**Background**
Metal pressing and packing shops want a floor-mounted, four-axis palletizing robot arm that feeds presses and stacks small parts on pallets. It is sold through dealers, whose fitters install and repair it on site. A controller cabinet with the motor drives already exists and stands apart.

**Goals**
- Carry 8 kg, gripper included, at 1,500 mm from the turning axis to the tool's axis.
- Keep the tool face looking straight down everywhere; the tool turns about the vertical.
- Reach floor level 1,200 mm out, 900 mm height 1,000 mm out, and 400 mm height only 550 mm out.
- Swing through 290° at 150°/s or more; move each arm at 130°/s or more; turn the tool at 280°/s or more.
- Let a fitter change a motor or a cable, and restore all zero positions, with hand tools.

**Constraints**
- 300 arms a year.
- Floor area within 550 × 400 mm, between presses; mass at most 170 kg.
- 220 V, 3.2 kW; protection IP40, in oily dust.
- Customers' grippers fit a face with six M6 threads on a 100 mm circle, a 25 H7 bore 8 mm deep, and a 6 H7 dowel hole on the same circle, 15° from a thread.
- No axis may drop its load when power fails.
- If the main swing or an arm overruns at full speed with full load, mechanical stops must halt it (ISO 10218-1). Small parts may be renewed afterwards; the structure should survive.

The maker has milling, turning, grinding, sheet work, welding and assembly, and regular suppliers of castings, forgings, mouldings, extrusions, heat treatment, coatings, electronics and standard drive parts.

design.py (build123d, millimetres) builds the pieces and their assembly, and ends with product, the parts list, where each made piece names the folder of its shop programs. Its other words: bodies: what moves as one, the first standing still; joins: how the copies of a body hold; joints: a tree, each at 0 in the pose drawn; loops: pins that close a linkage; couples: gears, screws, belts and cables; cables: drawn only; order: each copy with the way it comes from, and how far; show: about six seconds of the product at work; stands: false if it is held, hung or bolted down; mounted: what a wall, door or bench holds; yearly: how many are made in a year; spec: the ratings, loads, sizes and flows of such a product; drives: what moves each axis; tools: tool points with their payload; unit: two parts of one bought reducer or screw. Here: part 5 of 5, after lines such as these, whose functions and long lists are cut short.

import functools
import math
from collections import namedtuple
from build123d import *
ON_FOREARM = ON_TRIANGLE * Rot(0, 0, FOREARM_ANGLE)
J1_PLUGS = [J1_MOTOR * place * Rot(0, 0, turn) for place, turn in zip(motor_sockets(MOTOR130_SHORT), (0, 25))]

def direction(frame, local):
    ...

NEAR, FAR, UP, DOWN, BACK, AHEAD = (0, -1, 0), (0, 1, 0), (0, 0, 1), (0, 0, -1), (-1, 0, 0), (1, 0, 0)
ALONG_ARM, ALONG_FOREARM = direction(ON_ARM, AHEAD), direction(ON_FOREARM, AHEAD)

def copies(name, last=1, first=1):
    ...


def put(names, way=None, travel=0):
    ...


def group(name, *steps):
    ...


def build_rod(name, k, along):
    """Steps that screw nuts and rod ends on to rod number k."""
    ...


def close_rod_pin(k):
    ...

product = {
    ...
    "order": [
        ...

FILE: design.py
        put("Pivot cap-1", NEAR, 15), put(copies("Cap screw", 3), NEAR, 25), put("Rod washer-4", NEAR, 15), put("Spacer pin screw-1", NEAR, 90),
        group("rear rod", *build_rod("Rear rod", 1, ALONG_ARM)), put("@rear rod", FAR, 30), *close_rod_pin(1), *close_rod_pin(2),
        *[put(plug, direction(place, UP), 12) for plug, place in zip(("Power plug-1", "Encoder plug-1"), J1_PLUGS)],
        put(["Power plug-2", "Encoder plug-2"], UP, 12), put(["Small power plug-1", "Encoder plug-3"], direction(ON_FOREARM, FAR), 12),
        put(["Small power plug-2", "Encoder plug-4"], FAR, 50), put("Wrist clip-2", FAR, 20), put("Wrist clip screw-1", FAR, 30),
        put("Lid gasket-1", UP, 20), put("Lid-1", UP, 20), put(copies("Lid screw", 4), UP, 20),
        put("Harness grommet-1", NEAR, 50), put("Side cover-1", NEAR, 20), put([*copies("Cover screw", 6), *copies("Post screw", 2)], NEAR, 20),
        group("connector plate", put("Connector plate-1"), put(["Power socket-1", "Signal socket-1", "Air union-1"], BACK, 30), put(copies("Socket screw", 8), BACK, 25),
              put("Bulkhead nut-1", AHEAD, 30), put("Earth washer-1", AHEAD, 30), put("Earth lug-1", AHEAD, 30), put("Earth screw-1", AHEAD, 30)),
        put("@connector plate", BACK, 150), put(copies("Plate screw", 4), BACK, 30),
    ],
    "show": [{"move": {"J1": -40, "J2": 42, "J3": 4, "J4": 40}, "seconds": 1.3}, {"move": {"J1": -40, "J2": 12, "J3": 2, "J4": 40}, "seconds": 0.8},
             {"move": {"J1": 130, "J2": 20, "J3": -22, "J4": -130}, "seconds": 1.7}, {"move": {"J1": 130, "J2": 58, "J3": -48, "J4": -130}, "seconds": 1},
             {"move": {"J1": 0, "J2": 0, "J3": 0, "J4": 0}, "seconds": 1.6}],
    "stands": False,
    "mounted": ["Base-1"],
    "spec": {"grams": 150000, "volts": 220, "watts": 3200, "ip": 40},
}
